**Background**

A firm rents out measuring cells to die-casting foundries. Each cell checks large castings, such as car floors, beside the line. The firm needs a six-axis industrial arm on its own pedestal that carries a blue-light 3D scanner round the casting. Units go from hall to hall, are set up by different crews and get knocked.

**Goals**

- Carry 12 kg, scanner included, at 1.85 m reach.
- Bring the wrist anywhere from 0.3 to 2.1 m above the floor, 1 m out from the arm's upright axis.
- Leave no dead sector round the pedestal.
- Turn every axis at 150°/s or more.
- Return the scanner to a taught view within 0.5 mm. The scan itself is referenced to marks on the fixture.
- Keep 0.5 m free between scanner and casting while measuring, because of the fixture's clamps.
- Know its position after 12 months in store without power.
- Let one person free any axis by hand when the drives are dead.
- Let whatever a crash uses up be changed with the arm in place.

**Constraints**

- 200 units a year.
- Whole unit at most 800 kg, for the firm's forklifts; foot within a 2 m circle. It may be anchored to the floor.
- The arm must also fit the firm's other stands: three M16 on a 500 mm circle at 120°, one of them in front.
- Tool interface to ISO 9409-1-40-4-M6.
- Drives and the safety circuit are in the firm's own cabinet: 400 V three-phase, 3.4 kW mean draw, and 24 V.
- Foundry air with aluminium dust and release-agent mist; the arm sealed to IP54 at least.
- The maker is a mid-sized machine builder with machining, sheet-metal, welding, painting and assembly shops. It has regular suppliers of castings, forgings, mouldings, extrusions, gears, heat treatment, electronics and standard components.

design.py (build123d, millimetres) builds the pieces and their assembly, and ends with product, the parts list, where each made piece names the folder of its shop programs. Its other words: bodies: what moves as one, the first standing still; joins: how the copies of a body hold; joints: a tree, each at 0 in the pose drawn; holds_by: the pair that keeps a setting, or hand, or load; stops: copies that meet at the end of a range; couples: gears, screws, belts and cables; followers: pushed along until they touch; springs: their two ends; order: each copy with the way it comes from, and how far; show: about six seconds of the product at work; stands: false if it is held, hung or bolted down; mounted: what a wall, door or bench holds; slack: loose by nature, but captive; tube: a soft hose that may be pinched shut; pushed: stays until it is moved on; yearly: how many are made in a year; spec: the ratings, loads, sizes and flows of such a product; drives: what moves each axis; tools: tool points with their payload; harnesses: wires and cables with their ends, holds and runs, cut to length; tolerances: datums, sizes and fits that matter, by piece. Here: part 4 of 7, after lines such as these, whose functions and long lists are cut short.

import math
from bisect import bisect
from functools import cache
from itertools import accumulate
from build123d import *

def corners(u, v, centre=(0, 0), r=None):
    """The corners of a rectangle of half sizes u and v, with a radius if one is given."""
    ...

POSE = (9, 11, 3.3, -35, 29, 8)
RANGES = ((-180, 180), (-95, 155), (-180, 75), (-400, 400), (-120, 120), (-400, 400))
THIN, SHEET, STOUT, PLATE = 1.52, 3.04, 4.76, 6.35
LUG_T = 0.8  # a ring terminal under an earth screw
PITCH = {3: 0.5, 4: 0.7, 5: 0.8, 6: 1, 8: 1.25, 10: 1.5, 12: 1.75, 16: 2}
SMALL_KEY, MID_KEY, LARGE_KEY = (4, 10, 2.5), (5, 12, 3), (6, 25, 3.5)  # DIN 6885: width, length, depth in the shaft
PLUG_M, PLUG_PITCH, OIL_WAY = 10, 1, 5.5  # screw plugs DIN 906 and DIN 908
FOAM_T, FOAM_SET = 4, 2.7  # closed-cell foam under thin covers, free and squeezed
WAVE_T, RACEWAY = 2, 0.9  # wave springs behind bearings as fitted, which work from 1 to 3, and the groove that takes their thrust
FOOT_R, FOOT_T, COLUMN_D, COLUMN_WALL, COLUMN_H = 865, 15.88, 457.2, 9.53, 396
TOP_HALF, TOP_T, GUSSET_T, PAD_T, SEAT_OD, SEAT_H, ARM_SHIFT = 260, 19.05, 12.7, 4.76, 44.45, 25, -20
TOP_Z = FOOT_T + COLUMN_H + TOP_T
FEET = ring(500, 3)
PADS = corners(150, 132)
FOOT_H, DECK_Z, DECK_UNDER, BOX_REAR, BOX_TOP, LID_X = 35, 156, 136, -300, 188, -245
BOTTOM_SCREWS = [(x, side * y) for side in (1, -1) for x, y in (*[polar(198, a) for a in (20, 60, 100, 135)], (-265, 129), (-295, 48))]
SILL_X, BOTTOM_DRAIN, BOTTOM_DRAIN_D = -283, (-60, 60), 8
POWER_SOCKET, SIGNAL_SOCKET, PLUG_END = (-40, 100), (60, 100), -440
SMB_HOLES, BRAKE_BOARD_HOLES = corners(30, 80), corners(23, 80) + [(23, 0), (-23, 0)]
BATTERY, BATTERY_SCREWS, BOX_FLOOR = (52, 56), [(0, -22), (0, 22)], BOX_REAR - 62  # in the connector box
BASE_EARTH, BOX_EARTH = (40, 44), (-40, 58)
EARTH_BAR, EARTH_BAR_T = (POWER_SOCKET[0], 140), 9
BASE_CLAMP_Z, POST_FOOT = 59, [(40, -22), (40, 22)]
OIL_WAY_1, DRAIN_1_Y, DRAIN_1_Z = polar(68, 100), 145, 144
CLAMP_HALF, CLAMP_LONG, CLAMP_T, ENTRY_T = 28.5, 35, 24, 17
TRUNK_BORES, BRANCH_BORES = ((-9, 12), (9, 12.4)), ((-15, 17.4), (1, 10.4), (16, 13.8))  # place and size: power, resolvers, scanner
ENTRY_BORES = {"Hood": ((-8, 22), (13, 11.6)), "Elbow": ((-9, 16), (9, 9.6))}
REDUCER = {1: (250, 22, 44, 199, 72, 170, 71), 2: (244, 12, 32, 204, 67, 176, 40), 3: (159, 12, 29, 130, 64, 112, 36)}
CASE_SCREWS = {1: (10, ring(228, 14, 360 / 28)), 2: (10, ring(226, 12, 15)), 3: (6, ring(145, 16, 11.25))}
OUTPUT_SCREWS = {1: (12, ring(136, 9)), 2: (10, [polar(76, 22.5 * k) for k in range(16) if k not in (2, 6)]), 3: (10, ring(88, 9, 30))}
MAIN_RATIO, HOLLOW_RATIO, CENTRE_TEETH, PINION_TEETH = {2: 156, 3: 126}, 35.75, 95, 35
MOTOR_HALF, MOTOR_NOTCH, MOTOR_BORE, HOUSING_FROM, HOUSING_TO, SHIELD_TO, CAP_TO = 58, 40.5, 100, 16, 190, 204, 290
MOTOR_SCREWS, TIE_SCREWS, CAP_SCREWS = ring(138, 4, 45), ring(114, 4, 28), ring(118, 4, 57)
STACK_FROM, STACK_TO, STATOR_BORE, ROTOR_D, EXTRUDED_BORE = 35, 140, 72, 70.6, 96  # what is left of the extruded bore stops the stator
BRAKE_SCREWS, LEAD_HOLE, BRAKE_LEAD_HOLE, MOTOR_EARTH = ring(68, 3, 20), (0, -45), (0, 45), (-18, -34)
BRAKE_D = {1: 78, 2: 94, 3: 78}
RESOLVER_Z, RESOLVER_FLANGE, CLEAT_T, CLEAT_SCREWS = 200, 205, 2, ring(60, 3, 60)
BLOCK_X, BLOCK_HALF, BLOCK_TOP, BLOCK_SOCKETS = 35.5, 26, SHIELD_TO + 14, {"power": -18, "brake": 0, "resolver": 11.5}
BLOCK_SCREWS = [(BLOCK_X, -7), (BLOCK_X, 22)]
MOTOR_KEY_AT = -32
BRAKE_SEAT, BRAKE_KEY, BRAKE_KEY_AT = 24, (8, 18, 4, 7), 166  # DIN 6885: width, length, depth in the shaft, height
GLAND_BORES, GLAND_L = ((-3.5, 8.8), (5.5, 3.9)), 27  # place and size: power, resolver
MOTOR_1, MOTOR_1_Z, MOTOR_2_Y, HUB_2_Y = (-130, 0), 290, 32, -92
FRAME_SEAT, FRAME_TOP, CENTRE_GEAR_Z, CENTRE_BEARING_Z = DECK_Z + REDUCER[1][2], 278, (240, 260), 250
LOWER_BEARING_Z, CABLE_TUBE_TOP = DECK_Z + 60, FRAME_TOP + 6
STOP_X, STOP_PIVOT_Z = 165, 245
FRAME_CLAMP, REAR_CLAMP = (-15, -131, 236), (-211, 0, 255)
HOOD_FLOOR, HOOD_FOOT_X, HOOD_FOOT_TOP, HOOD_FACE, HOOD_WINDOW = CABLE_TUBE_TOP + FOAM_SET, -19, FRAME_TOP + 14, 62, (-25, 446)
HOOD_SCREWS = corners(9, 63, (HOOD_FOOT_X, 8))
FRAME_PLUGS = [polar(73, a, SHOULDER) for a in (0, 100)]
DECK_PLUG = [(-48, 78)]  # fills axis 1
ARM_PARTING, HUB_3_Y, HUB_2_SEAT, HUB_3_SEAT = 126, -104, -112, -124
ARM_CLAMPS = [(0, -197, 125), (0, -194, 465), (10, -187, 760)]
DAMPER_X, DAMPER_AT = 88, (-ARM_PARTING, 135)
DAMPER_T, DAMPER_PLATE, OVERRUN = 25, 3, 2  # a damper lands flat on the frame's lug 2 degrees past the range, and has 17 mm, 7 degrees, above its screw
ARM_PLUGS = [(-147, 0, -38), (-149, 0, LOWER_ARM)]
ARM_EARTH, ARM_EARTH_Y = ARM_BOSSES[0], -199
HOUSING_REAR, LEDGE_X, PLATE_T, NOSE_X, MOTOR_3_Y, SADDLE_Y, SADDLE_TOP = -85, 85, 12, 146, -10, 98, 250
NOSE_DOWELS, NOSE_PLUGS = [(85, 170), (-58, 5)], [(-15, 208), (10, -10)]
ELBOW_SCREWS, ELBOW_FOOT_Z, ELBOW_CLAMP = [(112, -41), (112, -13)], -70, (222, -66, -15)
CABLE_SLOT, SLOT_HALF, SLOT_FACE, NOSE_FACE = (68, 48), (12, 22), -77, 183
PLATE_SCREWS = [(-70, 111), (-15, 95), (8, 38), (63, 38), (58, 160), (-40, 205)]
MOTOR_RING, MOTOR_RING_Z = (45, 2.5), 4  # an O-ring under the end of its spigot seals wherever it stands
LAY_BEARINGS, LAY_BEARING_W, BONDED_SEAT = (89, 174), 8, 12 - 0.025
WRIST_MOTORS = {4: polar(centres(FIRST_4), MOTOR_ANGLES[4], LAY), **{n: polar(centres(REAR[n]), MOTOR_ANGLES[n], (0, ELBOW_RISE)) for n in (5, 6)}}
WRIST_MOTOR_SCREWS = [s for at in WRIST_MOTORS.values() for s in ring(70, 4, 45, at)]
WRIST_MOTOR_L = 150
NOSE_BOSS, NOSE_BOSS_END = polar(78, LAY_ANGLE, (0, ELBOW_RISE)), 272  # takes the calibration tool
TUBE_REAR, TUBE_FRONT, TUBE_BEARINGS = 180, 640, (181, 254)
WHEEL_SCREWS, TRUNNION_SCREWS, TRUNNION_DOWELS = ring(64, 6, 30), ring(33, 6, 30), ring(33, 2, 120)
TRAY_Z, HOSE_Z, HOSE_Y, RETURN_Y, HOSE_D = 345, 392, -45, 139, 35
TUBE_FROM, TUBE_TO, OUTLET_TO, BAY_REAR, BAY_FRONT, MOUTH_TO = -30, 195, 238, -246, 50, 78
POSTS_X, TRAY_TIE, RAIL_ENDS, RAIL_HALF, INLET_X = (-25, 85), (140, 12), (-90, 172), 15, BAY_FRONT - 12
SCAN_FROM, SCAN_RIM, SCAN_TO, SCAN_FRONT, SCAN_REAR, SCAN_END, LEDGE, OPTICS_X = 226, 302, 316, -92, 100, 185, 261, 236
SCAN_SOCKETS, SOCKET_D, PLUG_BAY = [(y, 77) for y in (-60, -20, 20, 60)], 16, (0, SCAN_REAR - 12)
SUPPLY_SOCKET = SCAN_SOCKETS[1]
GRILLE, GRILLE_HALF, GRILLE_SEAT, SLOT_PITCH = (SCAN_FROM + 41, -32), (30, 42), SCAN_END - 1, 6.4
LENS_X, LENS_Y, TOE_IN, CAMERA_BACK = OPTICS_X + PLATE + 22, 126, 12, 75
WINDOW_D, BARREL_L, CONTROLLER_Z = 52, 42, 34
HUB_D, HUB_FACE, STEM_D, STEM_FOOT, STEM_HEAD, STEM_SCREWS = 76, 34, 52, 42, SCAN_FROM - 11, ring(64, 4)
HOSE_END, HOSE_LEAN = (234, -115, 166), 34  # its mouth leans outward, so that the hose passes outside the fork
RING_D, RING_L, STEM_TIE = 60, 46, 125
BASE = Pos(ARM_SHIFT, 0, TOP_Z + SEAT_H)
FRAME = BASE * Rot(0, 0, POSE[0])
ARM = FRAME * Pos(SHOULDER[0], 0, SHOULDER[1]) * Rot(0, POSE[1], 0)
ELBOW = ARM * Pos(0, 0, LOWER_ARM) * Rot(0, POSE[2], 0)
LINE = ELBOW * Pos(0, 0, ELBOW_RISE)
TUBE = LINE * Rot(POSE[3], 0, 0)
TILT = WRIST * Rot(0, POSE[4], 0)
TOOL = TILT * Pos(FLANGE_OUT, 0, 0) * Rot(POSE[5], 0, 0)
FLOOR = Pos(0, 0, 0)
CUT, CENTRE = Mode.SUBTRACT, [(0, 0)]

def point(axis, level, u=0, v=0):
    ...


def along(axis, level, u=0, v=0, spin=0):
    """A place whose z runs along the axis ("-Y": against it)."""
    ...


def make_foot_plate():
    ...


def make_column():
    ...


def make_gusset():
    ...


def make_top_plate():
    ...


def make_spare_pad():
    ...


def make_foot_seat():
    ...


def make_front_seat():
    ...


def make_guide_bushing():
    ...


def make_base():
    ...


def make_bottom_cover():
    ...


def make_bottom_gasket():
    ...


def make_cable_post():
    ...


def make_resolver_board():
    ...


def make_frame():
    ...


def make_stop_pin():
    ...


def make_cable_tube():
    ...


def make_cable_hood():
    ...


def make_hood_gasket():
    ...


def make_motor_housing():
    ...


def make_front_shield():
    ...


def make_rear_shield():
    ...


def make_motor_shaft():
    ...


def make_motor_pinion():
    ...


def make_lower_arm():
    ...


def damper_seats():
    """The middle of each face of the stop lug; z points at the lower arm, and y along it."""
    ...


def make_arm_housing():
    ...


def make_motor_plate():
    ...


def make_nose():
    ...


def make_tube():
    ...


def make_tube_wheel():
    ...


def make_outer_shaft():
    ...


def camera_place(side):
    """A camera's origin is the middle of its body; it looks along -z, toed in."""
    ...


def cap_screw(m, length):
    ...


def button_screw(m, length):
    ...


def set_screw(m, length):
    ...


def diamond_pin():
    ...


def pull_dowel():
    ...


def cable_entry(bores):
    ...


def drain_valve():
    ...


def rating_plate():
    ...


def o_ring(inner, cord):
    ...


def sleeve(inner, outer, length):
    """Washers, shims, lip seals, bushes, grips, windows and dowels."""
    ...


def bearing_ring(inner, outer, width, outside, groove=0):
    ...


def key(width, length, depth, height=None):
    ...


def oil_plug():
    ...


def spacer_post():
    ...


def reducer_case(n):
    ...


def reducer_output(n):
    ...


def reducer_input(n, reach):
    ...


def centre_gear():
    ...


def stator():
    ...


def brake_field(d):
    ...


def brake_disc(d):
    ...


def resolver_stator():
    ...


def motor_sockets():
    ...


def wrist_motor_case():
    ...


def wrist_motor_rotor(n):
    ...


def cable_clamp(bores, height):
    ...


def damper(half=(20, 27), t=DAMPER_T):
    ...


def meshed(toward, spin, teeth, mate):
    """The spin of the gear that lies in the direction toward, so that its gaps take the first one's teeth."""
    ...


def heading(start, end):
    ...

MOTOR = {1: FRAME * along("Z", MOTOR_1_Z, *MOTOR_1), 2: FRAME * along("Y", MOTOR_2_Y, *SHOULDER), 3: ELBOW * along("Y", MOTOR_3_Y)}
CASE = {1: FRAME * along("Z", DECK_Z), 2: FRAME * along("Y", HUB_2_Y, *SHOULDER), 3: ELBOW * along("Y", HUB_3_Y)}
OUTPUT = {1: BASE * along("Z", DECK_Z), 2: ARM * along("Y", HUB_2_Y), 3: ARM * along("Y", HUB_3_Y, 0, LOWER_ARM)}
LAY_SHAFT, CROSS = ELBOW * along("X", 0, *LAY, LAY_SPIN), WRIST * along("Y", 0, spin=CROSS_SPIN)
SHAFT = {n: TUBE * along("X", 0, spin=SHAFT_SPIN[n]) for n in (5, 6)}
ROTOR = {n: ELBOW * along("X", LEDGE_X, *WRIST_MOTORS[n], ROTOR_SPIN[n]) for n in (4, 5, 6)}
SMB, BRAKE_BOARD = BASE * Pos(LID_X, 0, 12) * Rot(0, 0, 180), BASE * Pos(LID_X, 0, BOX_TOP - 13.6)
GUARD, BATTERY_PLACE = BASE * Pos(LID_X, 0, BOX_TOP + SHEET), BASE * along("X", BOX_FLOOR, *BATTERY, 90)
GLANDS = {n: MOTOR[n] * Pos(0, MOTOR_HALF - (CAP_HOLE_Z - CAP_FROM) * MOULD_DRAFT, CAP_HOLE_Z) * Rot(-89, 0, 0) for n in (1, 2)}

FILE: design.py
CLAMPS = [BASE * along("-X", CLAMP_T / 2, 0, BASE_CLAMP_Z), FRAME * along("-X", *REAR_CLAMP, 90), FRAME * along("-Y", FRAME_CLAMP[1], *FRAME_CLAMP[::2], -90),
          *[ARM * along("-Y", y, x, z) for x, y, z in ARM_CLAMPS], ELBOW * along("-Y", ELBOW_CLAMP[1], *ELBOW_CLAMP[::2], 180)]
ENTRIES = {"Hood": FRAME * along("Y", HOOD_FACE, *HOOD_WINDOW), "Elbow": ELBOW * along("-Z", SLOT_FACE, *CABLE_SLOT, -90)}
ELBOW_DAMPERS = [ELBOW * seat for seat in damper_seats()]
CLEATS = [MOTOR[n] * along("Z", 0, *s, heading(CENTRE[0], s)) for n in MOTOR for s in CLEAT_SCREWS]
CLAMP_HOLES = [(CLAMP_HALF, 0), (-CLAMP_HALF, 0)]
INLET, SEAT = ELBOW * along("X", INLET_X, RETURN_Y, HOSE_Z), ELBOW * along("X", TUBE_FROM, HOSE_Y, HOSE_Z)
HOSE_CLAMP, BARREL = TILT * Pos(*HOSE_END) * Rot(-HOSE_LEAN, 0, 0), TOOL * along("-Z", SCAN_FRONT, LENS_X)
# The wear rings, where the hanging hose carries them: a link of the arm, the place and the hose's heading there
RING_PLACES = [("arm housing", (612, -304, 27), (82, -43, -38)), ("tube", (783, -348, -3), (100, 1, 10)), ("tilt body", (925, -312, 49), (73, 43, 52)), ("tilt body", (1011, -227, 133), (44, 71, 55))]
RINGS = [ELBOW * Plane(spot, z_dir=toward).location for _, spot, toward in RING_PLACES]
HOODS = [TOOL * along("Z", SCAN_FRONT, LENS_X, side * LENS_Y, spin) for side, spin in ((1, 0), (-1, 180))]
GRILLES = [TOOL * along(axis, side * GRILLE_SEAT, *GRILLE) for axis, side in (("Y", 1), ("-Y", -1))]


def at(place, x=0, y=0, z=0):
    return [round(v, 3) for v in (place * Pos(x, y, z)).position]


def way(place, axis):
    step = point(axis, -1 if axis[0] == "-" else 1) if isinstance(axis, str) else Vector(axis).normalized()
    return [round(v, 6) for v in (place * Pos(step)).position - place.position]


def copies(name, first, last):
    return [f"{name}-{k}" for k in range(first, last + 1)]


def put(names, place, axis, travel):
    return {"put": names, "from": way(place, axis), "travel": travel}


def bearing(name, k):
    return [f"{name} bearing {side} ring-{k}" for side in ("inner", "outer")]


def rotor_steps(n):
    """Magnets, brake key and drive end bearing are pressed onto the bare shaft, which then goes into the front shield."""
    pressed = [{"put": [f"Motor shaft-{n}"]}, put([f"Magnet rotor-{n}"], MOTOR[n], "Z", 200), put([f"Brake key-{n}"], MOTOR[n], "X", 10),
               put(bearing("Drive end", n), MOTOR[n], "-Z", 80)]
    return [{"group": f"rotor {n}", "steps": pressed}, put([f"@rotor {n}"], MOTOR[n], "Z", 90)]


def cleat_steps(n):
    own = range(3 * n - 2, 3 * n + 1)
    return [*[put([f"Resolver cleat-{k}"], CLEATS[k - 1], "X", 4) for k in own], put([f"Cleat screw-{k}" for k in own], MOTOR[n], "Z", 25)]


def threads(m, a, b, spots, male=False, pitch=None):
    return [{"male": male, "d": m, "pitch": pitch or PITCH[m], "from": [*s, a], "to": [*s, b]} for s in spots]


# ======== Materials, finishes and bought units
IRON, CAST_ALUMINIUM, ALUMINIUM = "ductile iron", "aluminium A356", "aluminium 6061-T6"
MILD, PLATE_STEEL, SHEET_STEEL, SHAFT_STEEL, GEAR_STEEL = "mild steel S235", "structural steel S355", "steel DC01", "alloy steel 42CrMo4", "case-hardening steel 16MnCr5"
TEMPERED_STEEL = SHAFT_STEEL  # at 300 HB its flanks endure 770 MPa, and those of the wrist bear 710 at rated torque
WHITE, BLACK, GRAPHITE, NYLON = "#f3f3f1 paint", "#1c1c20 paint", "#3c3f4c paint", "#26262e plastic"
STEEL, DARK_STEEL, RUBBER, PALE_RUBBER = "steel", "blackened steel", "black rubber", "#e4e4e0 plastic"
REDUCER_NAME = {1: "hollow cycloidal reducer RV-120C with main bearings for 3920 N m, seal and centre gear, 1176 N m",
                2: "cycloidal reducer RV-160N, 156:1, with main bearings and seal, 1600 N m",
                3: "cycloidal reducer RV-42N, 126:1, with main bearings and seal, 412 N m"}
MAIN_MOTOR = "frameless AC servo motor 100 x 105, bore 72, 400 V 5.3 kW, 11.1 N m at 9 A up to 4600 rpm"  # 13 kPa in its gap; axis 2 needs 4550 rpm, where it gives back 340 V
WRIST_MOTOR = "AC servo motor, 60 frame, 400 V 400 W, 1.3 N m, with pinion, FKM shaft seal, resolver and 24 V brake 1.5 N m"
BRAKE, RESOLVER = "spring-applied brake 24 V 12 W, 12 N m", "frameless resolver, size 21"
# Axis 2 carries 1290 N m at full reach, and its brake holds 3120. The smaller brake holds 4.4 times the load of axis 3, whose reducer bears no more.
LARGE_BRAKE = "spring-applied brake 24 V 18 W, 20 N m"
# Bevel pinions and wheels are cut to these drawings by a gear maker, as the shop cuts no bevel teeth
BEVEL_PINION = "bevel pinion shaft, module 1.5, 12 teeth, case-hardened and lapped"
# The wrist's shafts run in preloaded pairs, back to back: their load centres lie 65 apart on the pinions, 32 on the cross shaft and 37 on the flange.
BEARING_7202, BEARING_7005 = "angular contact ball bearing 7202 BE, 15 x 35 x 11, matched", "angular contact ball bearing 7005 A, 25 x 47 x 12, matched"

# ======== Wiring
# Drives, contactors and the two-channel stop circuit stand in the cabinet; its stop cuts the drives and the brake release.
# Rails, all fused in the cabinet: 400 V three-phase for each motor (MOTOR_AMPS) and 24 V 2.7 A for the brakes, through the power socket;
# 24 V 0.2 A for the resolver board, through the signal socket; 24 V 2.5 A for the scanner, through its own lead.
# Motors and brakes: power socket and brake board J2 and J3, harness "Motor power", a jacketed and screened torsion cable for each axis.
# Through axis 1 these are loose single cores in a sleeve, which bear 960 degrees a metre; the resolver cables bear 500. Both twist by 480 at most.
# Earth: from the power socket's leading earth contact to the earth bar, and on to screws of their own on base, connector box, lower arm
# and each main motor; to the wrist motors through their plugs.
# Resolvers: resolver board J1 to J6, harness "Resolvers", three twisted pairs in a screen for each. The 3.6 V battery keeps the turn counts for 22 months.
# Scanner: its controller takes the 24 V, and through its own fuses feeds and triggers the projector (24 V) and both cameras (12 V).
MOTOR_AMPS = {1: 7.4, 2: 9, 3: 3.1, 4: 1.4, 5: 1.4, 6: 1.4}  # at each drive's rated torque
BRAKE_AMPS = {1: 0.5, 2: 0.75, 3: 0.5, 4: 0.3, 5: 0.3, 6: 0.3}
BRAKE_MAGNETS = {1: "Brake magnet-1", 2: "Large brake magnet-1", 3: "Brake magnet-2"}
MOTOR_CABLES = {1: (1.5, 9), 2: (1.5, 9), 3: (0.75, 7), 4: (0.5, 6.2), 5: (0.5, 6.2), 6: (0.5, 6.2)}  # core and diameter; those of motor 3 are doubled back in their crimps
PHASES, BRAKE_CORES = (("U{}", "brown"), ("V{}", "black"), ("W{}", "grey"), ("PE", "green-yellow")), (("BRAKE{}", "red"), ("GND", "blue"))
RESOLVER_CORES = (("EXC_P", "red"), ("EXC_N", "black"), ("SIN{}_P", "yellow"), ("SIN{}_N", "blue"), ("COS{}_P", "green"), ("COS{}_N", "white"))
CLAMP_COPIES = ["Trunk clamp-1", *copies("Cable clamp", 1, 6)]
CLAMP_FIXINGS = [*[("Clamp screw", k, 0) for k in (1, 3)], *[("Long clamp screw", k, 0) for k in (1, 3, 5)],
                 ("Elbow clamp screw", 1, 1)]  # from the deck onward: each clamp's screws, the first of them and its first lock nut


def block_plug(n, socket, by):
    return {"on": f"Motor sockets-{n}", "by": by, "at": at(MOTOR[n], BLOCK_X, BLOCK_SOCKETS[socket], BLOCK_TOP), "out": way(MOTOR[n], "Z"), "row": way(MOTOR[n], "Y"), "keyed": "axis number",
            "fitted_in_place": n in GLANDS}  # the caps are threaded on at the bench, and stay with the harness


def wrist_plug(n, offset, by):
    y, z = WRIST_MOTORS[n]
    return {"on": f"Wrist motor-{n - 3}", "by": by, "at": at(ELBOW, LEDGE_X - WRIST_MOTOR_L, y + offset, z + abs(offset)), "out": way(ELBOW, "-X"), "row": way(ELBOW, "Z"), "keyed": "axis number"}


def earth_ring(screw, m, place, out):
    return {"on": screw, "by": f"ring M{m}", "at": at(place), "out": way(place, out), "row": way(place, "Z")}


def led(place, *points):
    return [at(place, *p) for p in points]


def loose(place, spot, axis, **more):
    """A breakout, or with by="strip" the end of the jackets."""
    return {"at": at(place, *spot), "along": way(place, axis), **more}


def clamped(k, lane):
    return loose(CLAMPS[k], ((BRANCH_BORES if k else TRUNK_BORES)[lane][0], 0, CLAMP_T / 2), "Y", by=CLAMP_COPIES[k], after=CLAMP_COPIES[k])


def entering(entry, lane, level, **more):
    return loose(ENTRIES[entry], (ENTRY_BORES[entry][lane][0], 0, level), "Z", **more)


def run(*via, cover="tape"):
    return {"via": list(via), "cover": cover} if cover else list(via)


def arm_harness(name, lane):
    """From the base's clamp to the glands of motors 1 and 2 and into the arm housing. lane: 0 for power, 1 for the resolvers beside it; each run has a length for both."""
    s = 18 * lane - 9
    holds = {f"c{k}": clamped(k, lane) for k in range(len(CLAMPS))}
    holds.update({f"g{n}": loose(GLANDS[n], (GLAND_BORES[lane][0], 0, GLAND_L - 6), "Z", by=f"Cable gland-{n}", after=f"@motor cap {n}") for n in (1, 2)})
    holds.update({entry.lower(): entering(entry, lane, ENTRY_T / 2, by=f"{entry} cable entry-1", after=f"{entry} cable entry-1") for entry in ENTRIES})
    holds["deck"] = entering("Hood", lane, ENTRY_T / 2 + 45)
    ways = [("c0", "s0", (425, 425), "sleeve", led(BASE, (0, s, 130)) + led(FRAME, (0.7 * s, 0.7 * s, 220), (s - 6, 0, 300), (s - 18, -16, 385), (s - 22, 2, 432))),  # twists with axis 1
            ("s0", "hood", (36, 36), None, []),
            ("hood", "deck", (45, 45), None, []),
            ("deck", "g1", (320, 325), None, led(FRAME, (-45 + s, 185, 455), (-105 + s, 170, 540))),
            ("deck", "g2", (410, 405), None, led(FRAME, (-5 + s, 215, 380), (85 + s, 280, 290))),
            ("deck", "c1", (470, 520), "sleeve", led(FRAME, (-60, 200 + s, 385), (-160, 165 + s, 280 - s), (-220, 70, 250 - s))),
            ("c1", "c2", (295, 295), "sleeve", led(FRAME, (-190, -85, 250 - s), (-95, -138, 244 - s))),
            ("c2", "c3", (500, 500), "sleeve", led(FRAME, (80, -168, 245 - s), (145 + s, -205, 340), (145 + s, -215, 450))),
            ("c3", "c4", (342, 342), "sleeve", []),
            ("c4", "c5", (297, 297), "sleeve", []),
            ("c5", "c6", (465, 420), "sleeve", led(ELBOW, (45 + s, -190, -10), (130, -150, 62 - s), (210 - s, -100, 45))),
            ("c6", "elbow", (308, 290), "sleeve", led(ELBOW, (200 - s, -55, -85 + s), (115, 10 + s, -130 + s / 2)))]
    return {"name": name, "after": "Wrist screw-1", "holds": holds, "runs": [run(a, lengths[lane], *points, b, cover=cover) for a, b, lengths, cover, points in ways]}


def power_pin(row, k):
    return at(BASE, BOX_REAR - 56, POWER_SOCKET[0] + 8 * k - 28, POWER_SOCKET[1] + 8 * row - 12)


def earth_ways(*ways):
    """Each earth wire has a way of its own in the bar."""
    pins = {str(k): at(BASE, BOX_FLOOR + EARTH_BAR_T, EARTH_BAR[0] + 6 * n - 33, EARTH_BAR[1]) for k, n in enumerate(ways, 1)}
    return {"on": "Earth bar-1", "by": "ferrule", "at": [sum(c) / len(c) for c in zip(*pins.values())], "out": [1, 0, 0], "pins": pins}


def motor_power():
    harness = arm_harness("Motor power", 0)
    pins = {str(8 * row + k + 1): power_pin(row, k) for row in range(3) for k in range(7)}
    ends = {"cabinet": {"on": "Power socket-1", "by": "ferrule", "at": at(BASE, BOX_REAR - 56, *POWER_SOCKET), "out": [1, 0, 0], "pins": pins},
            **{f"j{k}": {"board": "Brake board-1", "ref": f"J{k}", "keyed": "label"} for k in (1, 2, 3)},
            "bar": earth_ways(*range(1, 8)),
            "s0": entering("Hood", 0, -27.5, by="strip", body="frame"),  # each screen is joined to its cable's earth core here
            **{f"s{n}": loose(GLANDS[n], (GLAND_BORES[0][0], 0, -14), "-Z", by="strip", body="frame") for n in (1, 2)},
            "s3": loose(ELBOW, (CABLE_SLOT[0], CABLE_SLOT[1] - 9, -20), "Z", by="strip", body="arm housing"),
            **{f"m{n}": block_plug(n, "power", "Mega-Fit 2x2") for n in (1, 2, 3)}, **{f"b{n}": block_plug(n, "brake", "Micro-Fit 2x1") for n in (1, 2, 3)},
            **{f"m{n}": wrist_plug(n, -8, "Mini-Fit 2x3") for n in (4, 5, 6)},
            "arm": earth_ring("Arm earth screw-1", 8, ARM * along("-Y", ARM_EARTH_Y, *ARM_EARTH), "-X")}
    harness["holds"].update(base=loose(BASE, (-215, -9, 75), (-1, 0, 0.7)), room=loose(ELBOW, (-25, 22, 67), "-X"))
    harness["runs"] += [*[[end, length, "base"] for end, length in (("cabinet", 170), ("bar", 185), ("j1", 125), ("j2", 125), ("j3", 135))],
                        run("base", 270, *led(BASE, (-130, -9, 25), (-35, -9, 12)), "c0", cover="sleeve"), ["c3", 105, "arm"],
                        *[branch for n in (1, 2) for branch in ([f"g{n}", 35, f"s{n}"], [f"s{n}", 95, f"m{n}"], [f"s{n}", 80, f"b{n}"])],
                        ["elbow", 66, "s3"], run("s3", 175, *led(ELBOW, (CABLE_SLOT[0], 39, 45), (40, 36, 67)), "room"),
                        *[run("room", length, *led(ELBOW, (-54, 45, 58), (-51, 95, 48), (-49, 185, 47), (-36, 218, 28), (5, 236, 15)), end) for end, length in (("m3", 325), ("b3", 330))],
                        *[run("room", length, *led(ELBOW, (-95, 17, 75), (-108, WRIST_MOTORS[n][0] - 9, WRIST_MOTORS[n][1] - 6)), f"m{n}") for n, length in ((4, 145), (5, 230), (6, 215))]]
    wires = [[net, f"cabinet.{8 * k - 1}", f"j1.{k}", f"0.5 mm2 {colour} flex", 2.7] for k, (net, colour) in enumerate((("+24V", "red"), ("RELEASE", "orange"), ("GND", "blue")), 1)]
    wires.append(["PE", "bar.7", "arm.1", "1.5 mm2 green-yellow flex", 0])
    cables = []
    for n, (size, d) in MOTOR_CABLES.items():
        far, cores = f"s{min(n, 3)}", []
        for k, (net, colour) in enumerate(PHASES + BRAKE_CORES):
            net, pin, amps = net.format(n), 6 * n - 5 + k, (MOTOR_AMPS[n] if k < 3 else BRAKE_AMPS[n] * (k > 3))
            source = f"cabinet.{8 * k + n}" if k < 3 else f"bar.{n}" if k == 3 else f"j{2 + (n > 3)}.{2 * ((n - 1) % 3) + k - 3}"
            load = f"b{n}.{k - 3}" if k > 3 and n <= 3 else f"m{n}.{k + 1}"
            wire = f"{size if k < 4 else 0.25} mm2 {colour} PTFE"
            wires += [[net, source, f"s0.{pin}", wire, amps], [net, f"{far}.{pin}", load, wire, amps]]
            cores.append([net, str(pin), str(pin), colour if k < 4 else f"{colour} 0.25 mm2", amps])
        cables.append({"kind": f"4G{size}+2x0.25 screened robot torsion cable for 360 degrees a metre, 600 V, {'grey' if n == 1 else 'black'}", "d": d, "from": "s0", "to": far, "cores": cores})
    return {**harness, "ends": ends, "wires": wires, "cables": cables}


def resolvers():
    harness = arm_harness("Resolvers", 1)
    ends = {**{f"j{n}": {"board": "Resolver board-1", "ref": f"J{n}", "keyed": "axis number"} for n in range(1, 7)},
            **{f"m{n}": block_plug(n, "resolver", "Micro-Fit 2x4") for n in (1, 2, 3)}, **{f"m{n}": wrist_plug(n, 14, "Micro-Fit 2x4") for n in (4, 5, 6)}}
    harness["holds"].update(base=loose(BASE, (-180, 12, 44), "X"), s0=entering("Hood", 1, -27.5), room=loose(ELBOW, (10, 62, 67), "-X"))
    harness["runs"] += [*[[f"j{n}", length, "base"] for n, length in enumerate((120, 115, 110, 115, 120, 130), 1)], run("base", 220, *led(BASE, (-110, 10, 25), (-35, 9, 12)), "c0", cover="sleeve"),
                        *[[f"g{n}", 95, f"m{n}"] for n in (1, 2)], run("elbow", 205, *led(ELBOW, (CABLE_SLOT[0], 57, 35), (40, 60, 67)), "room"),
                        ["room", 335, *led(ELBOW, (-33, 64, 65), (-51, 95, 54), (-53, 185, 53), (-42, 222, 31), (0, 240, 6)), "m3"],  # along the recess in the motor's corner
                        *[["room", length, *led(ELBOW, (-85, 58, 70), (-112, WRIST_MOTORS[n][0] + 14, WRIST_MOTORS[n][1] - 14)), f"m{n}"] for n, length in ((4, 195), (5, 285), (6, 260))]]
    cores = (*RESOLVER_CORES, ("GND", "screen"))  # the screen is earthed at the board only
    cables = [{"kind": "3x2x0.14 screened robot cable, twisted pairs, black", "d": 4, "from": f"j{n}", "to": f"m{n}",
               "cores": [[net.format(n), str(k), str(k), colour, 0.02] for k, (net, colour) in enumerate(cores, 1)]} for n in range(1, 7)]
    return {**harness, "ends": ends, "cables": cables}


def motor_leads(n):
    """Inside a main motor, the leads of winding, brake and resolver are crimped to the contacts of the socket block."""
    def lead(on, spot, out):
        return {"on": on, "by": "lead", "at": at(MOTOR[n], *spot), "out": way(MOTOR[n], out), "row": way(MOTOR[n], "X"), "pitch": 2.2}

    def contacts(side, spots):
        pins = {str(k): at(MOTOR[n], BLOCK_X + x, side * BLOCK_HALF, SHIELD_TO + z) for k, (x, z) in enumerate(spots, 1)}
        return {"on": f"Motor sockets-{n}", "by": "ferrule", "at": [sum(c) / len(c) for c in zip(*pins.values())], "out": way(MOTOR[n], (0, side, 0)), "pins": pins}
    power = {"name": f"Motor {n} leads",
             "ends": {"winding": lead(f"Stator-{n}", (*LEAD_HOLE, STACK_TO), "Z"), "socket": contacts(-1, corners(2.85, 2.85, (0, 7))),  # Mega-Fit: 5.7 pitch, each contact in its own well, 600 V
                      "earth": earth_ring(f"Motor earth screw-{n}", 4, MOTOR[n] * Pos(*MOTOR_EARTH, SHIELD_TO), "X")},
             "runs": [["winding", 125, *led(MOTOR[n], (*LEAD_HOLE, 206), (18, -42, 220)), "socket"], ["earth", 48, "socket"]],
             "wires": [*[[f"{net}{n}", f"winding.{k}", f"socket.{k}", "1.5 mm2 black PTFE", MOTOR_AMPS[n]] for k, net in enumerate("UVW", 1)], ["PE", "earth.1", "socket.4", "1.5 mm2 green-yellow PTFE", 0]]}
    brake = {"name": f"Brake {n} leads", "ends": {"brake": lead(BRAKE_MAGNETS[n], (0, 36, 158), "-Z"), "socket": contacts(1, [(-1.5, 3), (1.5, 3)])},
             "runs": [["brake", 115, *led(MOTOR[n], (0, 41, 152), (*BRAKE_LEAD_HOLE, 165), (*BRAKE_LEAD_HOLE, 206), (16, 40, 211)), "socket"]],
             "wires": [[net.format(n), f"brake.{k}", f"socket.{k}", f"AWG24 {colour} PTFE", BRAKE_AMPS[n]] for k, (net, colour) in enumerate(BRAKE_CORES, 1)]}
    signal = {"name": f"Resolver {n} leads", "ends": {"resolver": lead(f"Resolver stator-{n}", (0, 22, 216), "Z"), "socket": contacts(1, [(x, z) for x in (-3, 0, 3) for z in (8, 11)])},
              "runs": [run("resolver", 55, at(MOTOR[n], 20, 36, 224), "socket", cover="twisted")],
              "wires": [[net.format(n), f"resolver.{k}", f"socket.{k}", f"AWG28 {colour} PTFE", 0.02] for k, (net, colour) in enumerate(RESOLVER_CORES, 1)]}
    return [{**harness, "after": f"Motor sockets-{n}"} for harness in (power, brake, signal)]


def board_lead(name, ref, far, length, cores):
    return {"name": name, "after": "Wrist screw-1", "ends": {"board": {"board": "Resolver board-1", "ref": ref}, "far": far}, "runs": [{"via": ["board", length, "far"], "cover": "twisted"}],
            "wires": [[net, f"board.{k}", f"far.{k}", f"AWG26 {colour}", 0.2] for k, (net, colour) in enumerate(cores, 1)]}


def floor_cables():
    """The two cables from the cabinet, in one conduit. Of the power cable's cores, 18 are phases and 3 feed the brakes; the green-yellow one goes to the leading earth contact."""
    ends = {end: {"on": f"{unit} socket-1", "drawn": f"{unit} plug-1", "by": by, "at": at(BASE, PLUG_END, *spot), "out": [-1, 0, 0]}
            for end, unit, by, spot in (("power", "Power", "heavy-duty", POWER_SOCKET), ("signal", "Signal", "M23", SIGNAL_SOCKET))}
    return {"name": "Floor cables", "ends": {**ends, "cabinet": {"by": "open", "at": [-1000, -110, 24], "out": [1, 0, 0]}},
            "holds": {"y": {"at": at(BASE, -585, -50, -45), "along": way(BASE, (-0.4, -0.15, -1))}},
            "runs": [["power", 222, "y"], ["signal", 255, "y"], run("y", 648, [-680, -100, 170], "cabinet", cover="conduit 29")],
            "cables": [{"kind": "25G1.5 screened cable, black", "d": 19, "from": "cabinet", "to": "power", "amps": MOTOR_AMPS[2]}, {"kind": "4x0.25 screened cable, green", "d": 7, "from": "cabinet", "to": "signal", "amps": 0.2}]}


SCANNER_CABLES = (("4x2x0.14 robot cable, green", 0.05), ("4x0.5 robot cable, black", 1.25), ("4x2x0.14 robot cable, black", 0.05), ("4x2x0.14 robot cable, blue", 0.05))
SCANNER_PORTS = ("Scanner {}-1", "Supply {}-1", "Scanner {}-2", "Scanner {}-3")
ETHERNET = [(f"D{pair}{sign}", f"AWG28 {colour}", 0.05) for pair, colours in zip("ABCD", ("orange", "green", "blue", "brown")) for sign, colour in zip("+-", ("white", colours))]
SCANNER_SUPPLY = [("+24V", "AWG24 red", 1.25)] * 2 + [("RETURN", "AWG24 black", 1.25)] * 2
CAMERA_LINK = [("+12V", "AWG28 red", 0.25), ("RETURN", "AWG28 black", 0.25), ("TRIGGER", "AWG28 yellow", 0.02), ("READY", "AWG28 white", 0.02)]
PROJECTOR_LINK = [("+24V", "AWG24 red", 1.7), ("RETURN", "AWG24 black", 1.7), *CAMERA_LINK[2:], ("PATTERN_A", "AWG28 blue", 0.02), ("PATTERN_B", "AWG28 orange", 0.02)]


def scanner_leads():
    """From the floor round the base, through the windows of the lower arm and through retractor and hose to the scanner's four plugs."""
    holds = {f"c{k}": clamped(k, 2) for k in (2, 3)}
    holds.update(tray=loose(ELBOW, (*TRAY_TIE, TRAY_Z - 7), "Y", tie="Retractor tray-1"), inlet=loose(INLET, (0, 0, 0), "-Z", by="Inlet grip-1"),
                 clamp=loose(HOSE_CLAMP, (0, 0, 0), "Z", by="Clamp insert-1"), stem=loose(TOOL, (STEM_TIE, 0, STEM_D / 2 + 7.2), "X", tie="Adapter stem-1"))
    spare = [(-820, -200, 24), (-620, -360, 24), (-440, -320, 24), (-330, -190, 24), (-380, -50, 24), (-560, -60, 36), (-660, -140, 120)]  # lies on the foot plate until axis 1 takes it up
    turn = [(x, y, HOSE_Z) for x, y in ((-60, 147), (-140, 155), (-197, 136), (-219, 85), (-219, 30), (-197, -23), (-148, HOSE_Y))]
    guided = [(x, HOSE_Y, HOSE_Z) for x in (-95, TUBE_FROM - 15, TUBE_FROM + 6, TUBE_FROM + 35, 70, TUBE_TO - 15, OUTLET_TO - 15)]
    hanging = [(311, -50, 354), (375, -60, 309), (451, -85, 198), (525, -120, 101), (604, -160, 40), (694, -200, -5), (791, -230, -24), (882, -240, -11), (962, -225, 34)]
    hose = led(ELBOW, *turn, *guided, *hanging) + led(HOSE_CLAMP, (0, 0, -75))
    runs = [run("floor", 2350, *led(FLOOR, *spare), *led(BASE, (-620, -150, -170), (-470, -150, 90), (-330, -190, 215), (-170, -190, 225)), "c2", cover="sleeve"),
            run("c2", 545, *led(FRAME, (100, -175, 220), (195, -225, 310), (190, -222, 450)), "c3",
                1330, *led(ARM, (6, -203, 225), (0, -175, 310), (0, -150, 420), (-10, -142, 760), (0, -143, 835), (25, -168, 863)),
                *led(ELBOW, (105, -175, -10), (195, -150, 90), (215, -125, 200), (156, -100, 310)), "tray", 235, *led(ELBOW, (146, 85, 350), (118, 132, 386)), "inlet", cover="sleeve"),
            run("inlet", 2115, *hose, "clamp", cover="conduit 26"),
            run("clamp", 740, *led(TILT, (230, -60, 222), (190, 0, 262), (132, 45, 215), (108, 48, 120), (140, 15, 55)), "stem", cover="sleeve"),  # winds round the stem with axis 6
            *[["stem", length, f"p{k}"] for k, length in enumerate((120, 100, 100, 120), 1)]]
    ends = {f"p{k}": {"on": port.format("socket"), "drawn": port.format("plug"), "at": at(TOOL, LEDGE - 56, *spot), "out": way(TOOL, "-X"), "fitted_in_place": True,
                      **({"by": "M12 4"} if spot == SUPPLY_SOCKET else {"by": "M12 8", "keyed": "cable colour"})}
            for k, (port, spot) in enumerate(zip(SCANNER_PORTS, SCAN_SOCKETS), 1)}
    ends["floor"] = {"by": "open", "at": [-1000, -145, 24], "out": [1, 0, 0]}
    return {"name": "Scanner", "ends": ends, "holds": holds, "runs": runs, "cables": [{"kind": kind, "d": 5.5, "from": "floor", "to": f"p{k}", "amps": amps} for k, (kind, amps) in enumerate(SCANNER_CABLES, 1)]}


def scanner_pigtails():
    """Inside the scanner: the sockets bring Ethernet to cameras and controller, and 24 V to the controller, which feeds and triggers the rest."""
    middle, over = TOOL * Pos(LENS_X, 0, 0), SCAN_RIM - 4

    def socket(k):
        return {"on": SCANNER_PORTS[k - 1].format("socket"), "by": "lead", "at": at(TOOL, LEDGE + 14, *SCAN_SOCKETS[k - 1]), "out": way(TOOL, "X"), "row": way(TOOL, "Y"), "pitch": 1.3}

    def plug(unit, by, place, mouth, out, row="Y"):
        return {"on": unit, "by": by, "at": at(place, *mouth), "out": way(place, out), "row": way(place, row)}

    def controller(by, mouth, *ways):
        return plug("Scanner controller-1", by, middle, mouth, *ways)
    leads = [("Scanner supply", socket(2), controller("JST PH 4", (22, -20, CONTROLLER_Z + 3), "X"), (over + 4, -20, 60), 80, SCANNER_SUPPLY),
             ("Scanner control", socket(3), controller("JST GH 8", (22, 20, CONTROLLER_Z + 3), "X"), (over + 4, 20, 60), 80, ETHERNET),
             ("Projector link", controller("JST PH 6", (22, 0, CONTROLLER_Z - 3), "X"), plug("Projector-1", "JST PH 6", middle, (22, 0, -10), "X"), (over + 4, 0, 10), 60, PROJECTOR_LINK)]
    for n, side, k in ((1, 1, 4), (2, -1, 1)):
        unit, place = f"Camera-{n}", TOOL * camera_place(side)
        leads += [(f"Camera {n} data", socket(k), plug(unit, "JST GH 8", place, (10, 0, 24), "Z"), (over - 4, side * 105, 45), 165, ETHERNET),
                  (f"Camera {n} link", controller("JST GH 4", (0, side * 72, CONTROLLER_Z), (0, side, 0), "Z"), plug(unit, "JST GH 4", place, (-5, 0, 24), "Z"), (LENS_X, side * 118, 36), 90, CAMERA_LINK)]
    return [{"name": name, "after": "Scanner controller-1", "ends": {"a": a, "b": b}, "runs": [run("a", length, at(TOOL, *bend), "b", cover="twisted")],
             "wires": [[f"{net}_S{k}", f"a.{pin}", f"b.{pin}", f"{wire} PTFE", amps] for pin, (net, wire, amps) in enumerate(cores, 1)]}
            for k, (name, a, b, bend, length, cores) in enumerate(leads, 1)]


def earth_lead(name, n, far, after, length, bend):
    return {"name": name, "after": after, "ends": {"bar": earth_ways(n), "far": far}, "runs": [["bar", length, at(BASE, *bend), "far"]],
            "wires": [["PE", "bar.1", "far.1", "1.5 mm2 green-yellow flex", 0]]}


HARNESSES = [
    motor_power(), resolvers(), floor_cables(), scanner_leads(), *scanner_pigtails(), *[harness for n in (1, 2, 3) for harness in motor_leads(n)],
    earth_lead("Main earth", 8, {"on": "Power socket-1", "by": "ferrule", "at": at(BASE, BOX_REAR - 56, POWER_SOCKET[0] + 38, POWER_SOCKET[1]), "out": [1, 0, 0]},  # the leading contact, beside the pins
               "Earth bar screw-1", 75, (BOX_FLOOR + 35, -12, 120)),
    earth_lead("Base earth", 10, earth_ring("Base earth screw-1", 5, BASE * along("-X", BOX_REAR, *BASE_EARTH), "-X"), "Base earth screw-1", 165, (BOX_REAR - 18, 10, 85)),
    earth_lead("Box earth", 9, earth_ring("Box earth screw-1", 5, BASE * along("X", BOX_FLOOR - 1.5, *BOX_EARTH), (3, 0, 1)), "Box earth screw-1", 140, (BOX_FLOOR + 34, 12, 95)),
    board_lead("Serial link", "J7", {"on": "Signal socket-1", "by": "solder", "at": at(BASE, BOX_REAR - 56, *SIGNAL_SOCKET), "out": [1, 0, 0], "row": [0, 1, 0], "pitch": 3}, 235,
               (("+24V_SMB", "red"), ("GND", "blue"), ("LINK_A", "white"), ("LINK_B", "brown"))),
    board_lead("Battery lead", "J8", {"on": "Backup battery-1", "by": "lead", "at": at(BATTERY_PLACE, 0, 0, 22), "out": [1, 0, 0], "row": [0, 1, 0], "pitch": 2}, 185,
               (("VBAT", "red"), ("GND", "black"))),
]


def hinge(name, on, moves, place, axis, number=None):
    limits = {"range": [end - POSE[number - 1] for end in RANGES[number - 1]]} if number else {}
    return {"name": name, "type": "hinge", "on": on, "moves": moves, "at": at(place), "axis": way(place, axis), **limits}


def geared(follows, drive, ratio, follower, driver, **more):
    return {"follows": follows, "drive": drive, "ratio": ratio, "between": [follower, driver], **more}


def held_to(*bores, spigots=(), position=0.05):
    """Bores gauged to H7 and spigots to h7, each a point on its axis and a diameter."""
    return {"general": "ISO 2768-mK", "features": [{"at": spot, "d": d, "size": size, "position": position} for size, rounds in (("H7", bores), ("h7", spigots)) for spot, d in rounds]}


if __name__ == "__main__":
    assembly = Compound(children=[
        FLOOR * make_foot_plate(),  # Foot plate-1
        Rot(0, 0, 180) * make_foot_plate(),  # Foot plate-2
        Pos(0, 0, FOOT_T) * make_column(),  # Column-1
        *[Rot(0, 0, 45 + 90 * k) * along("-Y", GUSSET_T / 2, 0, FOOT_T) * make_gusset() for k in range(4)],  # Gusset
        Pos(0, 0, TOP_Z - TOP_T) * make_top_plate(),  # Top plate-1
        *[Pos(*s, TOP_Z) * make_spare_pad() for s in PADS],  # Spare pad
        BASE * Pos(*FEET[0], -SEAT_H) * make_front_seat(),  # Front seat-1
        *[BASE * Pos(*s, -SEAT_H) * make_foot_seat() for s in FEET[1:]],  # Foot seat
        *[BASE * Pos(*s) * make_guide_bushing() for s in FEET[1:]],  # Guide bushing
        FRAME * make_frame(),  # Frame-1
        FRAME * make_cable_tube(),  # Cable tube-1
        FRAME * Pos(0, 0, CENTRE_BEARING_Z) * bearing_ring(70, 90, 10, False, RACEWAY),  # Centre bearing inner ring-1

        FRAME * Pos(0, 0, CENTRE_BEARING_Z) * bearing_ring(70, 90, 10, True, RACEWAY),  # Centre bearing outer ring-1
        FRAME * Rot(0, 0, meshed(0, 0, PINION_TEETH, CENTRE_TEETH)) * centre_gear(),  # Reducer 1 centre gear-1
        FRAME * Pos(0, 0, LOWER_BEARING_Z) * bearing_ring(70, 90, 10, False, RACEWAY),  # Centre bearing inner ring-2
        BASE * Pos(0, 0, LOWER_BEARING_Z) * bearing_ring(70, 90, 10, True, RACEWAY),  # Centre bearing outer ring-2
        BASE * Pos(0, 0, LOWER_BEARING_Z - WAVE_T) * sleeve(81, 89.5, WAVE_T),  # Centre wave washer-1
        CASE[1] * reducer_case(1),  # Reducer 1 case-1
        OUTPUT[1] * reducer_output(1),  # Reducer 1 output-1
        OUTPUT[1] * Pos(0, 0, 6) * sleeve(65, 80, 8),  # Cable tube seal-1
        *[CASE[1] * along("-Z", REDUCER[1][1], *s) * cap_screw(10, 40) for s in CASE_SCREWS[1][1]],  # Case 1 screw
        FRAME * Pos(STOP_X, 0, STOP_PIVOT_Z) * make_stop_pin(),  # Stop pin-1
        FRAME * along("X", 137, 0, STOP_PIVOT_Z) * pull_dowel(),  # Stop pivot-1
        BASE * make_base(),  # Base-1
        BASE * along("Y", DRAIN_1_Y + 1, OIL_WAY_1[0], DRAIN_1_Z) * set_screw(PLUG_M, 8),  # Drain plug-1
        *[BASE * along("-Z", DECK_UNDER, *s) * cap_screw(12, 35) for s in OUTPUT_SCREWS[1][1]],  # Output 1 screw
        BASE * rating_plate(),  # Rating plate-1
        BASE * make_bottom_gasket(),  # Bottom gasket-1
        BASE * Pos(0, 0, -THIN) * make_bottom_cover(),  # Bottom cover-1
        BASE * Pos(*BOTTOM_DRAIN, -THIN) * drain_valve(),  # Drain valve-1
        BASE * make_cable_post(),  # Cable post-1
        *[BASE * along("-Z", -THIN, *s) * button_screw(5, 8) for s in POST_FOOT],  # Post screw
        CLAMPS[0] * cable_clamp(TRUNK_BORES, CLAMP_T),  # Trunk clamp-1
        *[CLAMPS[0] * along("Z", CLAMP_T, *s) * cap_screw(5, 30) for s in CLAMP_HOLES],  # Trunk clamp screw
        *[SMB * Pos(*s, -12) * spacer_post() for s in SMB_HOLES],  # Board spacer
        *[SMB * along("-Z", -12 - THIN, *s) * cap_screw(3, 6) for s in SMB_HOLES],  # Board screw
        SMB * make_resolver_board(),  # Resolver board-1
        *[SMB * along("Z", 1.6, *s) * cap_screw(3, 6) for s in SMB_HOLES],  # Board screw
        *[BASE * along("-Z", -THIN, *s) * button_screw(5, 10) for s in BOTTOM_SCREWS],  # Cover screw
        *[BASE * Pos(*s, FOOT_H) * sleeve(17, 30, 3) for s in FEET],  # Base washer
        *[BASE * along("Z", FOOT_H + 3, *s) * cap_screw(16, 60) for s in FEET],  # Base screw
        MOTOR[1] * make_front_shield(),  # Front shield-1
        MOTOR[1] * Pos(0, 0, -5) * sleeve(25, 40, 7),  # Motor seal-1
        MOTOR[1] * Pos(0, 0, 4) * sleeve(42, 51.5, 1),  # Wave washer-1
        MOTOR[1] * Pos(0, 0, 5) * bearing_ring(25, 52, 15, False),  # Drive end bearing inner ring-1
        MOTOR[1] * Pos(0, 0, 5) * bearing_ring(25, 52, 15, True),  # Drive end bearing outer ring-1
        MOTOR[1] * make_motor_shaft(),  # Motor shaft-1
        MOTOR[1] * Pos(0, 0, STACK_FROM) * sleeve(30, ROTOR_D, STACK_TO - STACK_FROM),  # Magnet rotor-1
        MOTOR[1] * make_motor_housing(),  # Motor housing-1
        MOTOR[1] * stator(),  # Stator-1
        *[MOTOR[1] * along("-Z", 5, *s) * cap_screw(4, 20) for s in TIE_SCREWS],  # Shield screw
        MOTOR[1] * brake_field(BRAKE_D[1]),  # Brake magnet-1
        MOTOR[1] * brake_disc(BRAKE_D[1]),  # Brake disc-1
        MOTOR[1] * Pos(BRAKE_SEAT / 2, 0, BRAKE_KEY_AT) * key(*BRAKE_KEY),  # Brake key-1
        MOTOR[1] * Pos(0, 0, HOUSING_TO - 4) * bearing_ring(20, 42, 12, False),  # Rear bearing inner ring-1
        MOTOR[1] * Pos(0, 0, HOUSING_TO - 4) * bearing_ring(20, 42, 12, True),  # Rear bearing outer ring-1
        MOTOR[1] * make_rear_shield(),  # Rear shield-1
        *[MOTOR[1] * along("Z", SHIELD_TO - 4.5, *s) * cap_screw(4, 20) for s in TIE_SCREWS + BRAKE_SCREWS],  # Shield screw
        MOTOR[1] * resolver_stator(),  # Resolver stator-1
        MOTOR[1] * Pos(0, 0, RESOLVER_Z) * sleeve(12, 32.4, 16),  # Resolver rotor-1
        *[MOTOR[1] * along("Z", SHIELD_TO + LUG_T, *s) * cap_screw(4, 10) for s in [MOTOR_EARTH]],  # Motor earth screw
        MOTOR[1] * motor_sockets(),  # Motor sockets-1
        *[MOTOR[1] * along("Z", BLOCK_TOP - 4, *s) * cap_screw(3, 16) for s in BLOCK_SCREWS],  # Block screw
        MOTOR[1] * Pos(11, 0, MOTOR_KEY_AT) * key(*LARGE_KEY),  # Motor key-1
        MOTOR[1] * make_motor_pinion(),  # Motor pinion-1
        *[MOTOR[1] * along("Z", HOUSING_FROM, *s) * cap_screw(8, 30) for s in MOTOR_SCREWS],  # Motor screw
        CASE[2] * reducer_case(2),  # Reducer 2 case-1
        OUTPUT[2] * reducer_output(2),  # Reducer 2 output-1
        *[CASE[2] * along("-Z", REDUCER[2][1], *s) * cap_screw(10, 40) for s in CASE_SCREWS[2][1]],  # Case 2 screw
        CLAMPS[1] * cable_clamp(BRANCH_BORES, CLAMP_T),  # Cable clamp-1
        *[CLAMPS[1] * along("Z", CLAMP_T, *s) * cap_screw(5, 30) for s in CLAMP_HOLES],  # Clamp screw
        CLAMPS[2] * cable_clamp(BRANCH_BORES, CLAMP_T),  # Cable clamp-2
        *[CLAMPS[2] * along("Z", CLAMP_T, *s) * cap_screw(5, 30) for s in CLAMP_HOLES],  # Clamp screw
        FRAME * make_cable_hood(),  # Cable hood-1
        FRAME * Pos(0, 0, HOOD_FLOOR - FOAM_T) * make_hood_gasket(),  # Hood gasket-1
        *[FRAME * along("Z", HOOD_FOOT_TOP, *s) * cap_screw(5, 20) for s in HOOD_SCREWS],  # Hood screw
        ENTRIES["Hood"] * cable_entry(ENTRY_BORES["Hood"]),  # Hood cable entry-1
        *[FRAME * along("Y", MOTOR_2_Y, *s) * oil_plug() for s in FRAME_PLUGS],  # Oil plug
        *[FRAME * along("Z", FRAME_TOP, *s) * oil_plug() for s in DECK_PLUG],  # Oil plug
        MOTOR[2] * make_front_shield(),  # Front shield-2
        MOTOR[2] * Pos(0, 0, -5) * sleeve(25, 40, 7),  # Motor seal-2
        MOTOR[2] * Pos(0, 0, 4) * sleeve(42, 51.5, 1),  # Wave washer-2
        MOTOR[2] * Pos(0, 0, 5) * bearing_ring(25, 52, 15, False),  # Drive end bearing inner ring-2
        MOTOR[2] * Pos(0, 0, 5) * bearing_ring(25, 52, 15, True),  # Drive end bearing outer ring-2
        MOTOR[2] * make_motor_shaft(),  # Motor shaft-2
        MOTOR[2] * Pos(0, 0, STACK_FROM) * sleeve(30, ROTOR_D, STACK_TO - STACK_FROM),  # Magnet rotor-2
        MOTOR[2] * make_motor_housing(),  # Motor housing-2
        MOTOR[2] * stator(),  # Stator-2
        *[MOTOR[2] * along("-Z", 5, *s) * cap_screw(4, 20) for s in TIE_SCREWS],  # Shield screw
        MOTOR[2] * brake_field(BRAKE_D[2]),  # Large brake magnet-1
        MOTOR[2] * brake_disc(BRAKE_D[2]),  # Large brake disc-1
        MOTOR[2] * Pos(BRAKE_SEAT / 2, 0, BRAKE_KEY_AT) * key(*BRAKE_KEY),  # Brake key-2
        MOTOR[2] * Pos(0, 0, HOUSING_TO - 4) * bearing_ring(20, 42, 12, False),  # Rear bearing inner ring-2
        MOTOR[2] * Pos(0, 0, HOUSING_TO - 4) * bearing_ring(20, 42, 12, True),  # Rear bearing outer ring-2
        MOTOR[2] * make_rear_shield(),  # Rear shield-2
        *[MOTOR[2] * along("Z", SHIELD_TO - 4.5, *s) * cap_screw(4, 20) for s in TIE_SCREWS + BRAKE_SCREWS],  # Shield screw
        MOTOR[2] * resolver_stator(),  # Resolver stator-2
        MOTOR[2] * Pos(0, 0, RESOLVER_Z) * sleeve(12, 32.4, 16),  # Resolver rotor-2
        *[MOTOR[2] * along("Z", SHIELD_TO + LUG_T, *s) * cap_screw(4, 10) for s in [MOTOR_EARTH]],  # Motor earth screw
        MOTOR[2] * motor_sockets(),  # Motor sockets-2
        *[MOTOR[2] * along("Z", BLOCK_TOP - 4, *s) * cap_screw(3, 16) for s in BLOCK_SCREWS],  # Block screw
        MOTOR[2] * Pos(11, 0, MOTOR_KEY_AT) * key(*LARGE_KEY),  # Motor key-2
        MOTOR[2] * reducer_input(2, 100),  # Reducer 2 input gear-1
        *[MOTOR[2] * along("Z", HOUSING_FROM, *s) * cap_screw(8, 30) for s in MOTOR_SCREWS],  # Motor screw
        ARM * make_lower_arm(),  # Lower arm-1
        *[ARM * along("-Y", HUB_2_SEAT, *s) * cap_screw(10, 35) for s in OUTPUT_SCREWS[2][1]],  # Output 2 screw
        ARM * along("-Y", ARM_EARTH_Y - LUG_T, *ARM_EARTH) * button_screw(8, 8),  # Arm earth screw-1
        ARM * along("X", DAMPER_X, *DAMPER_AT) * damper(),  # Damper-1
        *[ARM * along("X", DAMPER_X + DAMPER_PLATE, *s) * button_screw(8, 20) for s in [DAMPER_AT]],  # Damper screw
        ARM * along("-X", -DAMPER_X, *DAMPER_AT) * damper(),  # Damper-2
        *[ARM * along("-X", -DAMPER_X - DAMPER_PLATE, *s) * button_screw(8, 20) for s in [DAMPER_AT]],  # Damper screw
        *[ARM * along("-Y", ARM_PLUGS[0][0] + 6, *s) * oil_plug() for s in [ARM_PLUGS[0][1:]]],  # Oil plug
        *[ARM * along("-Y", ARM_PLUGS[1][0] + 6, *s) * oil_plug() for s in [ARM_PLUGS[1][1:]]],  # Oil plug
        CLAMPS[3] * cable_clamp(BRANCH_BORES, CLAMP_T),  # Cable clamp-3
        *[CLAMPS[3] * along("Z", CLAMP_T, *s) * cap_screw(5, 35) for s in CLAMP_HOLES],  # Long clamp screw
        CLAMPS[4] * cable_clamp(BRANCH_BORES, CLAMP_T),  # Cable clamp-4
        *[CLAMPS[4] * along("Z", CLAMP_T, *s) * cap_screw(5, 35) for s in CLAMP_HOLES],  # Long clamp screw
        CLAMPS[5] * cable_clamp(BRANCH_BORES, CLAMP_T),  # Cable clamp-5
        *[CLAMPS[5] * along("Z", CLAMP_T, *s) * cap_screw(5, 35) for s in CLAMP_HOLES],  # Long clamp screw
        ELBOW * make_arm_housing(),  # Arm housing-1
        ENTRIES["Elbow"] * cable_entry(ENTRY_BORES["Elbow"]),  # Elbow cable entry-1
        *[place * along("Z", ENTRY_T, *s) * cap_screw(5, 25) for place in ENTRIES.values() for s in CLAMP_HOLES],  # Entry screw
        ELBOW * along("X", LEDGE_X) * make_motor_plate(),  # Motor plate-1
        LAY_SHAFT * Pos(0, 0, LAY_BEARINGS[0]) * bearing_ring(12, 28, LAY_BEARING_W, False, RACEWAY),  # Lay bearing inner ring-1
        LAY_SHAFT * Pos(0, 0, LAY_BEARINGS[0]) * bearing_ring(12, 28, LAY_BEARING_W, True, RACEWAY),  # Lay bearing outer ring-1
        ELBOW * along("X", LEDGE_X, *WRIST_MOTORS[4]) * wrist_motor_case(),  # Wrist motor-1
        ROTOR[4] * wrist_motor_rotor(4),  # Motor 4 rotor-1
        ELBOW * along("X", LEDGE_X, *WRIST_MOTORS[5]) * wrist_motor_case(),  # Wrist motor-2
        ROTOR[5] * wrist_motor_rotor(5),  # Motor 5 rotor-1
        ELBOW * along("X", LEDGE_X, *WRIST_MOTORS[6]) * wrist_motor_case(),  # Wrist motor-3
        ROTOR[6] * wrist_motor_rotor(6),  # Motor 6 rotor-1
        *[ELBOW * along("X", LEDGE_X + MOTOR_RING_Z, *s) * o_ring(*MOTOR_RING) for s in WRIST_MOTORS.values()],  # Motor O-ring
        *[ELBOW * along("-X", LEDGE_X - 8, *s) * cap_screw(5, 16) for s in WRIST_MOTOR_SCREWS],  # Wrist motor screw
        *[ELBOW * along("X", LEDGE_X + 6, *s) * cap_screw(5, 12) for s in PLATE_SCREWS],  # Motor plate screw
        ELBOW * along("X", NOSE_X - 8, *NOSE_DOWELS[0]) * sleeve(0, 6, 16),  # Dowel-1
        ELBOW * along("X", NOSE_X - 8, *NOSE_DOWELS[1], heading(*NOSE_DOWELS)) * diamond_pin(),  # Diamond pin-1
        ELBOW * make_nose(),  # Nose-1
        TUBE * along("X", TUBE_BEARINGS[0]) * bearing_ring(80, 110, 16, False),  # Tube bearing inner ring-1
        TUBE * along("X", TUBE_BEARINGS[0]) * bearing_ring(80, 110, 16, True),  # Tube bearing outer ring-1
        TUBE * along("X", TUBE_BEARINGS[1]) * bearing_ring(80, 110, 16, False),  # Tube bearing inner ring-2
        TUBE * along("X", TUBE_BEARINGS[1]) * bearing_ring(80, 110, 16, True),  # Tube bearing outer ring-2
        LAY_SHAFT * Pos(0, 0, LAY_BEARINGS[1]) * bearing_ring(12, 28, LAY_BEARING_W, False, RACEWAY),  # Lay bearing inner ring-2
        LAY_SHAFT * Pos(0, 0, LAY_BEARINGS[1]) * bearing_ring(12, 28, LAY_BEARING_W, True, RACEWAY),  # Lay bearing outer ring-2
        LAY_SHAFT * Pos(0, 0, LAY_BEARINGS[1] + LAY_BEARING_W) * sleeve(22, 27.5, WAVE_T),  # Lay wave washer-1
        *[ELBOW * along("X", NOSE_BOSS_END, *s) * button_screw(6, 12) for s in [NOSE_BOSS]],  # Blanking screw
        LINE * along("X", 272) * sleeve(90, 120, 12),  # Tube seal-1
        TUBE * make_tube(),  # Tube-1
        SHAFT[5] * Pos(0, 0, TUBE_REAR + 4) * bearing_ring(25, 47, 12, False),  # Shaft bearing inner ring-1
        SHAFT[5] * Pos(0, 0, TUBE_REAR + 4) * bearing_ring(25, 47, 12, True),  # Shaft bearing outer ring-1
        TUBE * along("X", TUBE_REAR) * sleeve(80.2, 88, 1),  # Preload shim-1
        TUBE * along("X", 0) * make_tube_wheel(),  # Tube wheel-1
        TUBE * along("X", 150) * sleeve(25, 47, 7),  # Outer shaft seal-1
        *[TUBE * along("-X", 160, *s) * cap_screw(6, 30) for s in WHEEL_SCREWS],  # Wheel screw
        SHAFT[5] * make_outer_shaft(),  # Outer shaft-1
        SHAFT[5] * Pos(0, 0, TUBE_FRONT - 14) * bearing_ring(25, 47, 12, False),  # Shaft bearing inner ring-2
        SHAFT[5] * Pos(0, 0, TUBE_FRONT - 14) * bearing_ring(25, 47, 12, True),  # Shaft bearing outer ring-2
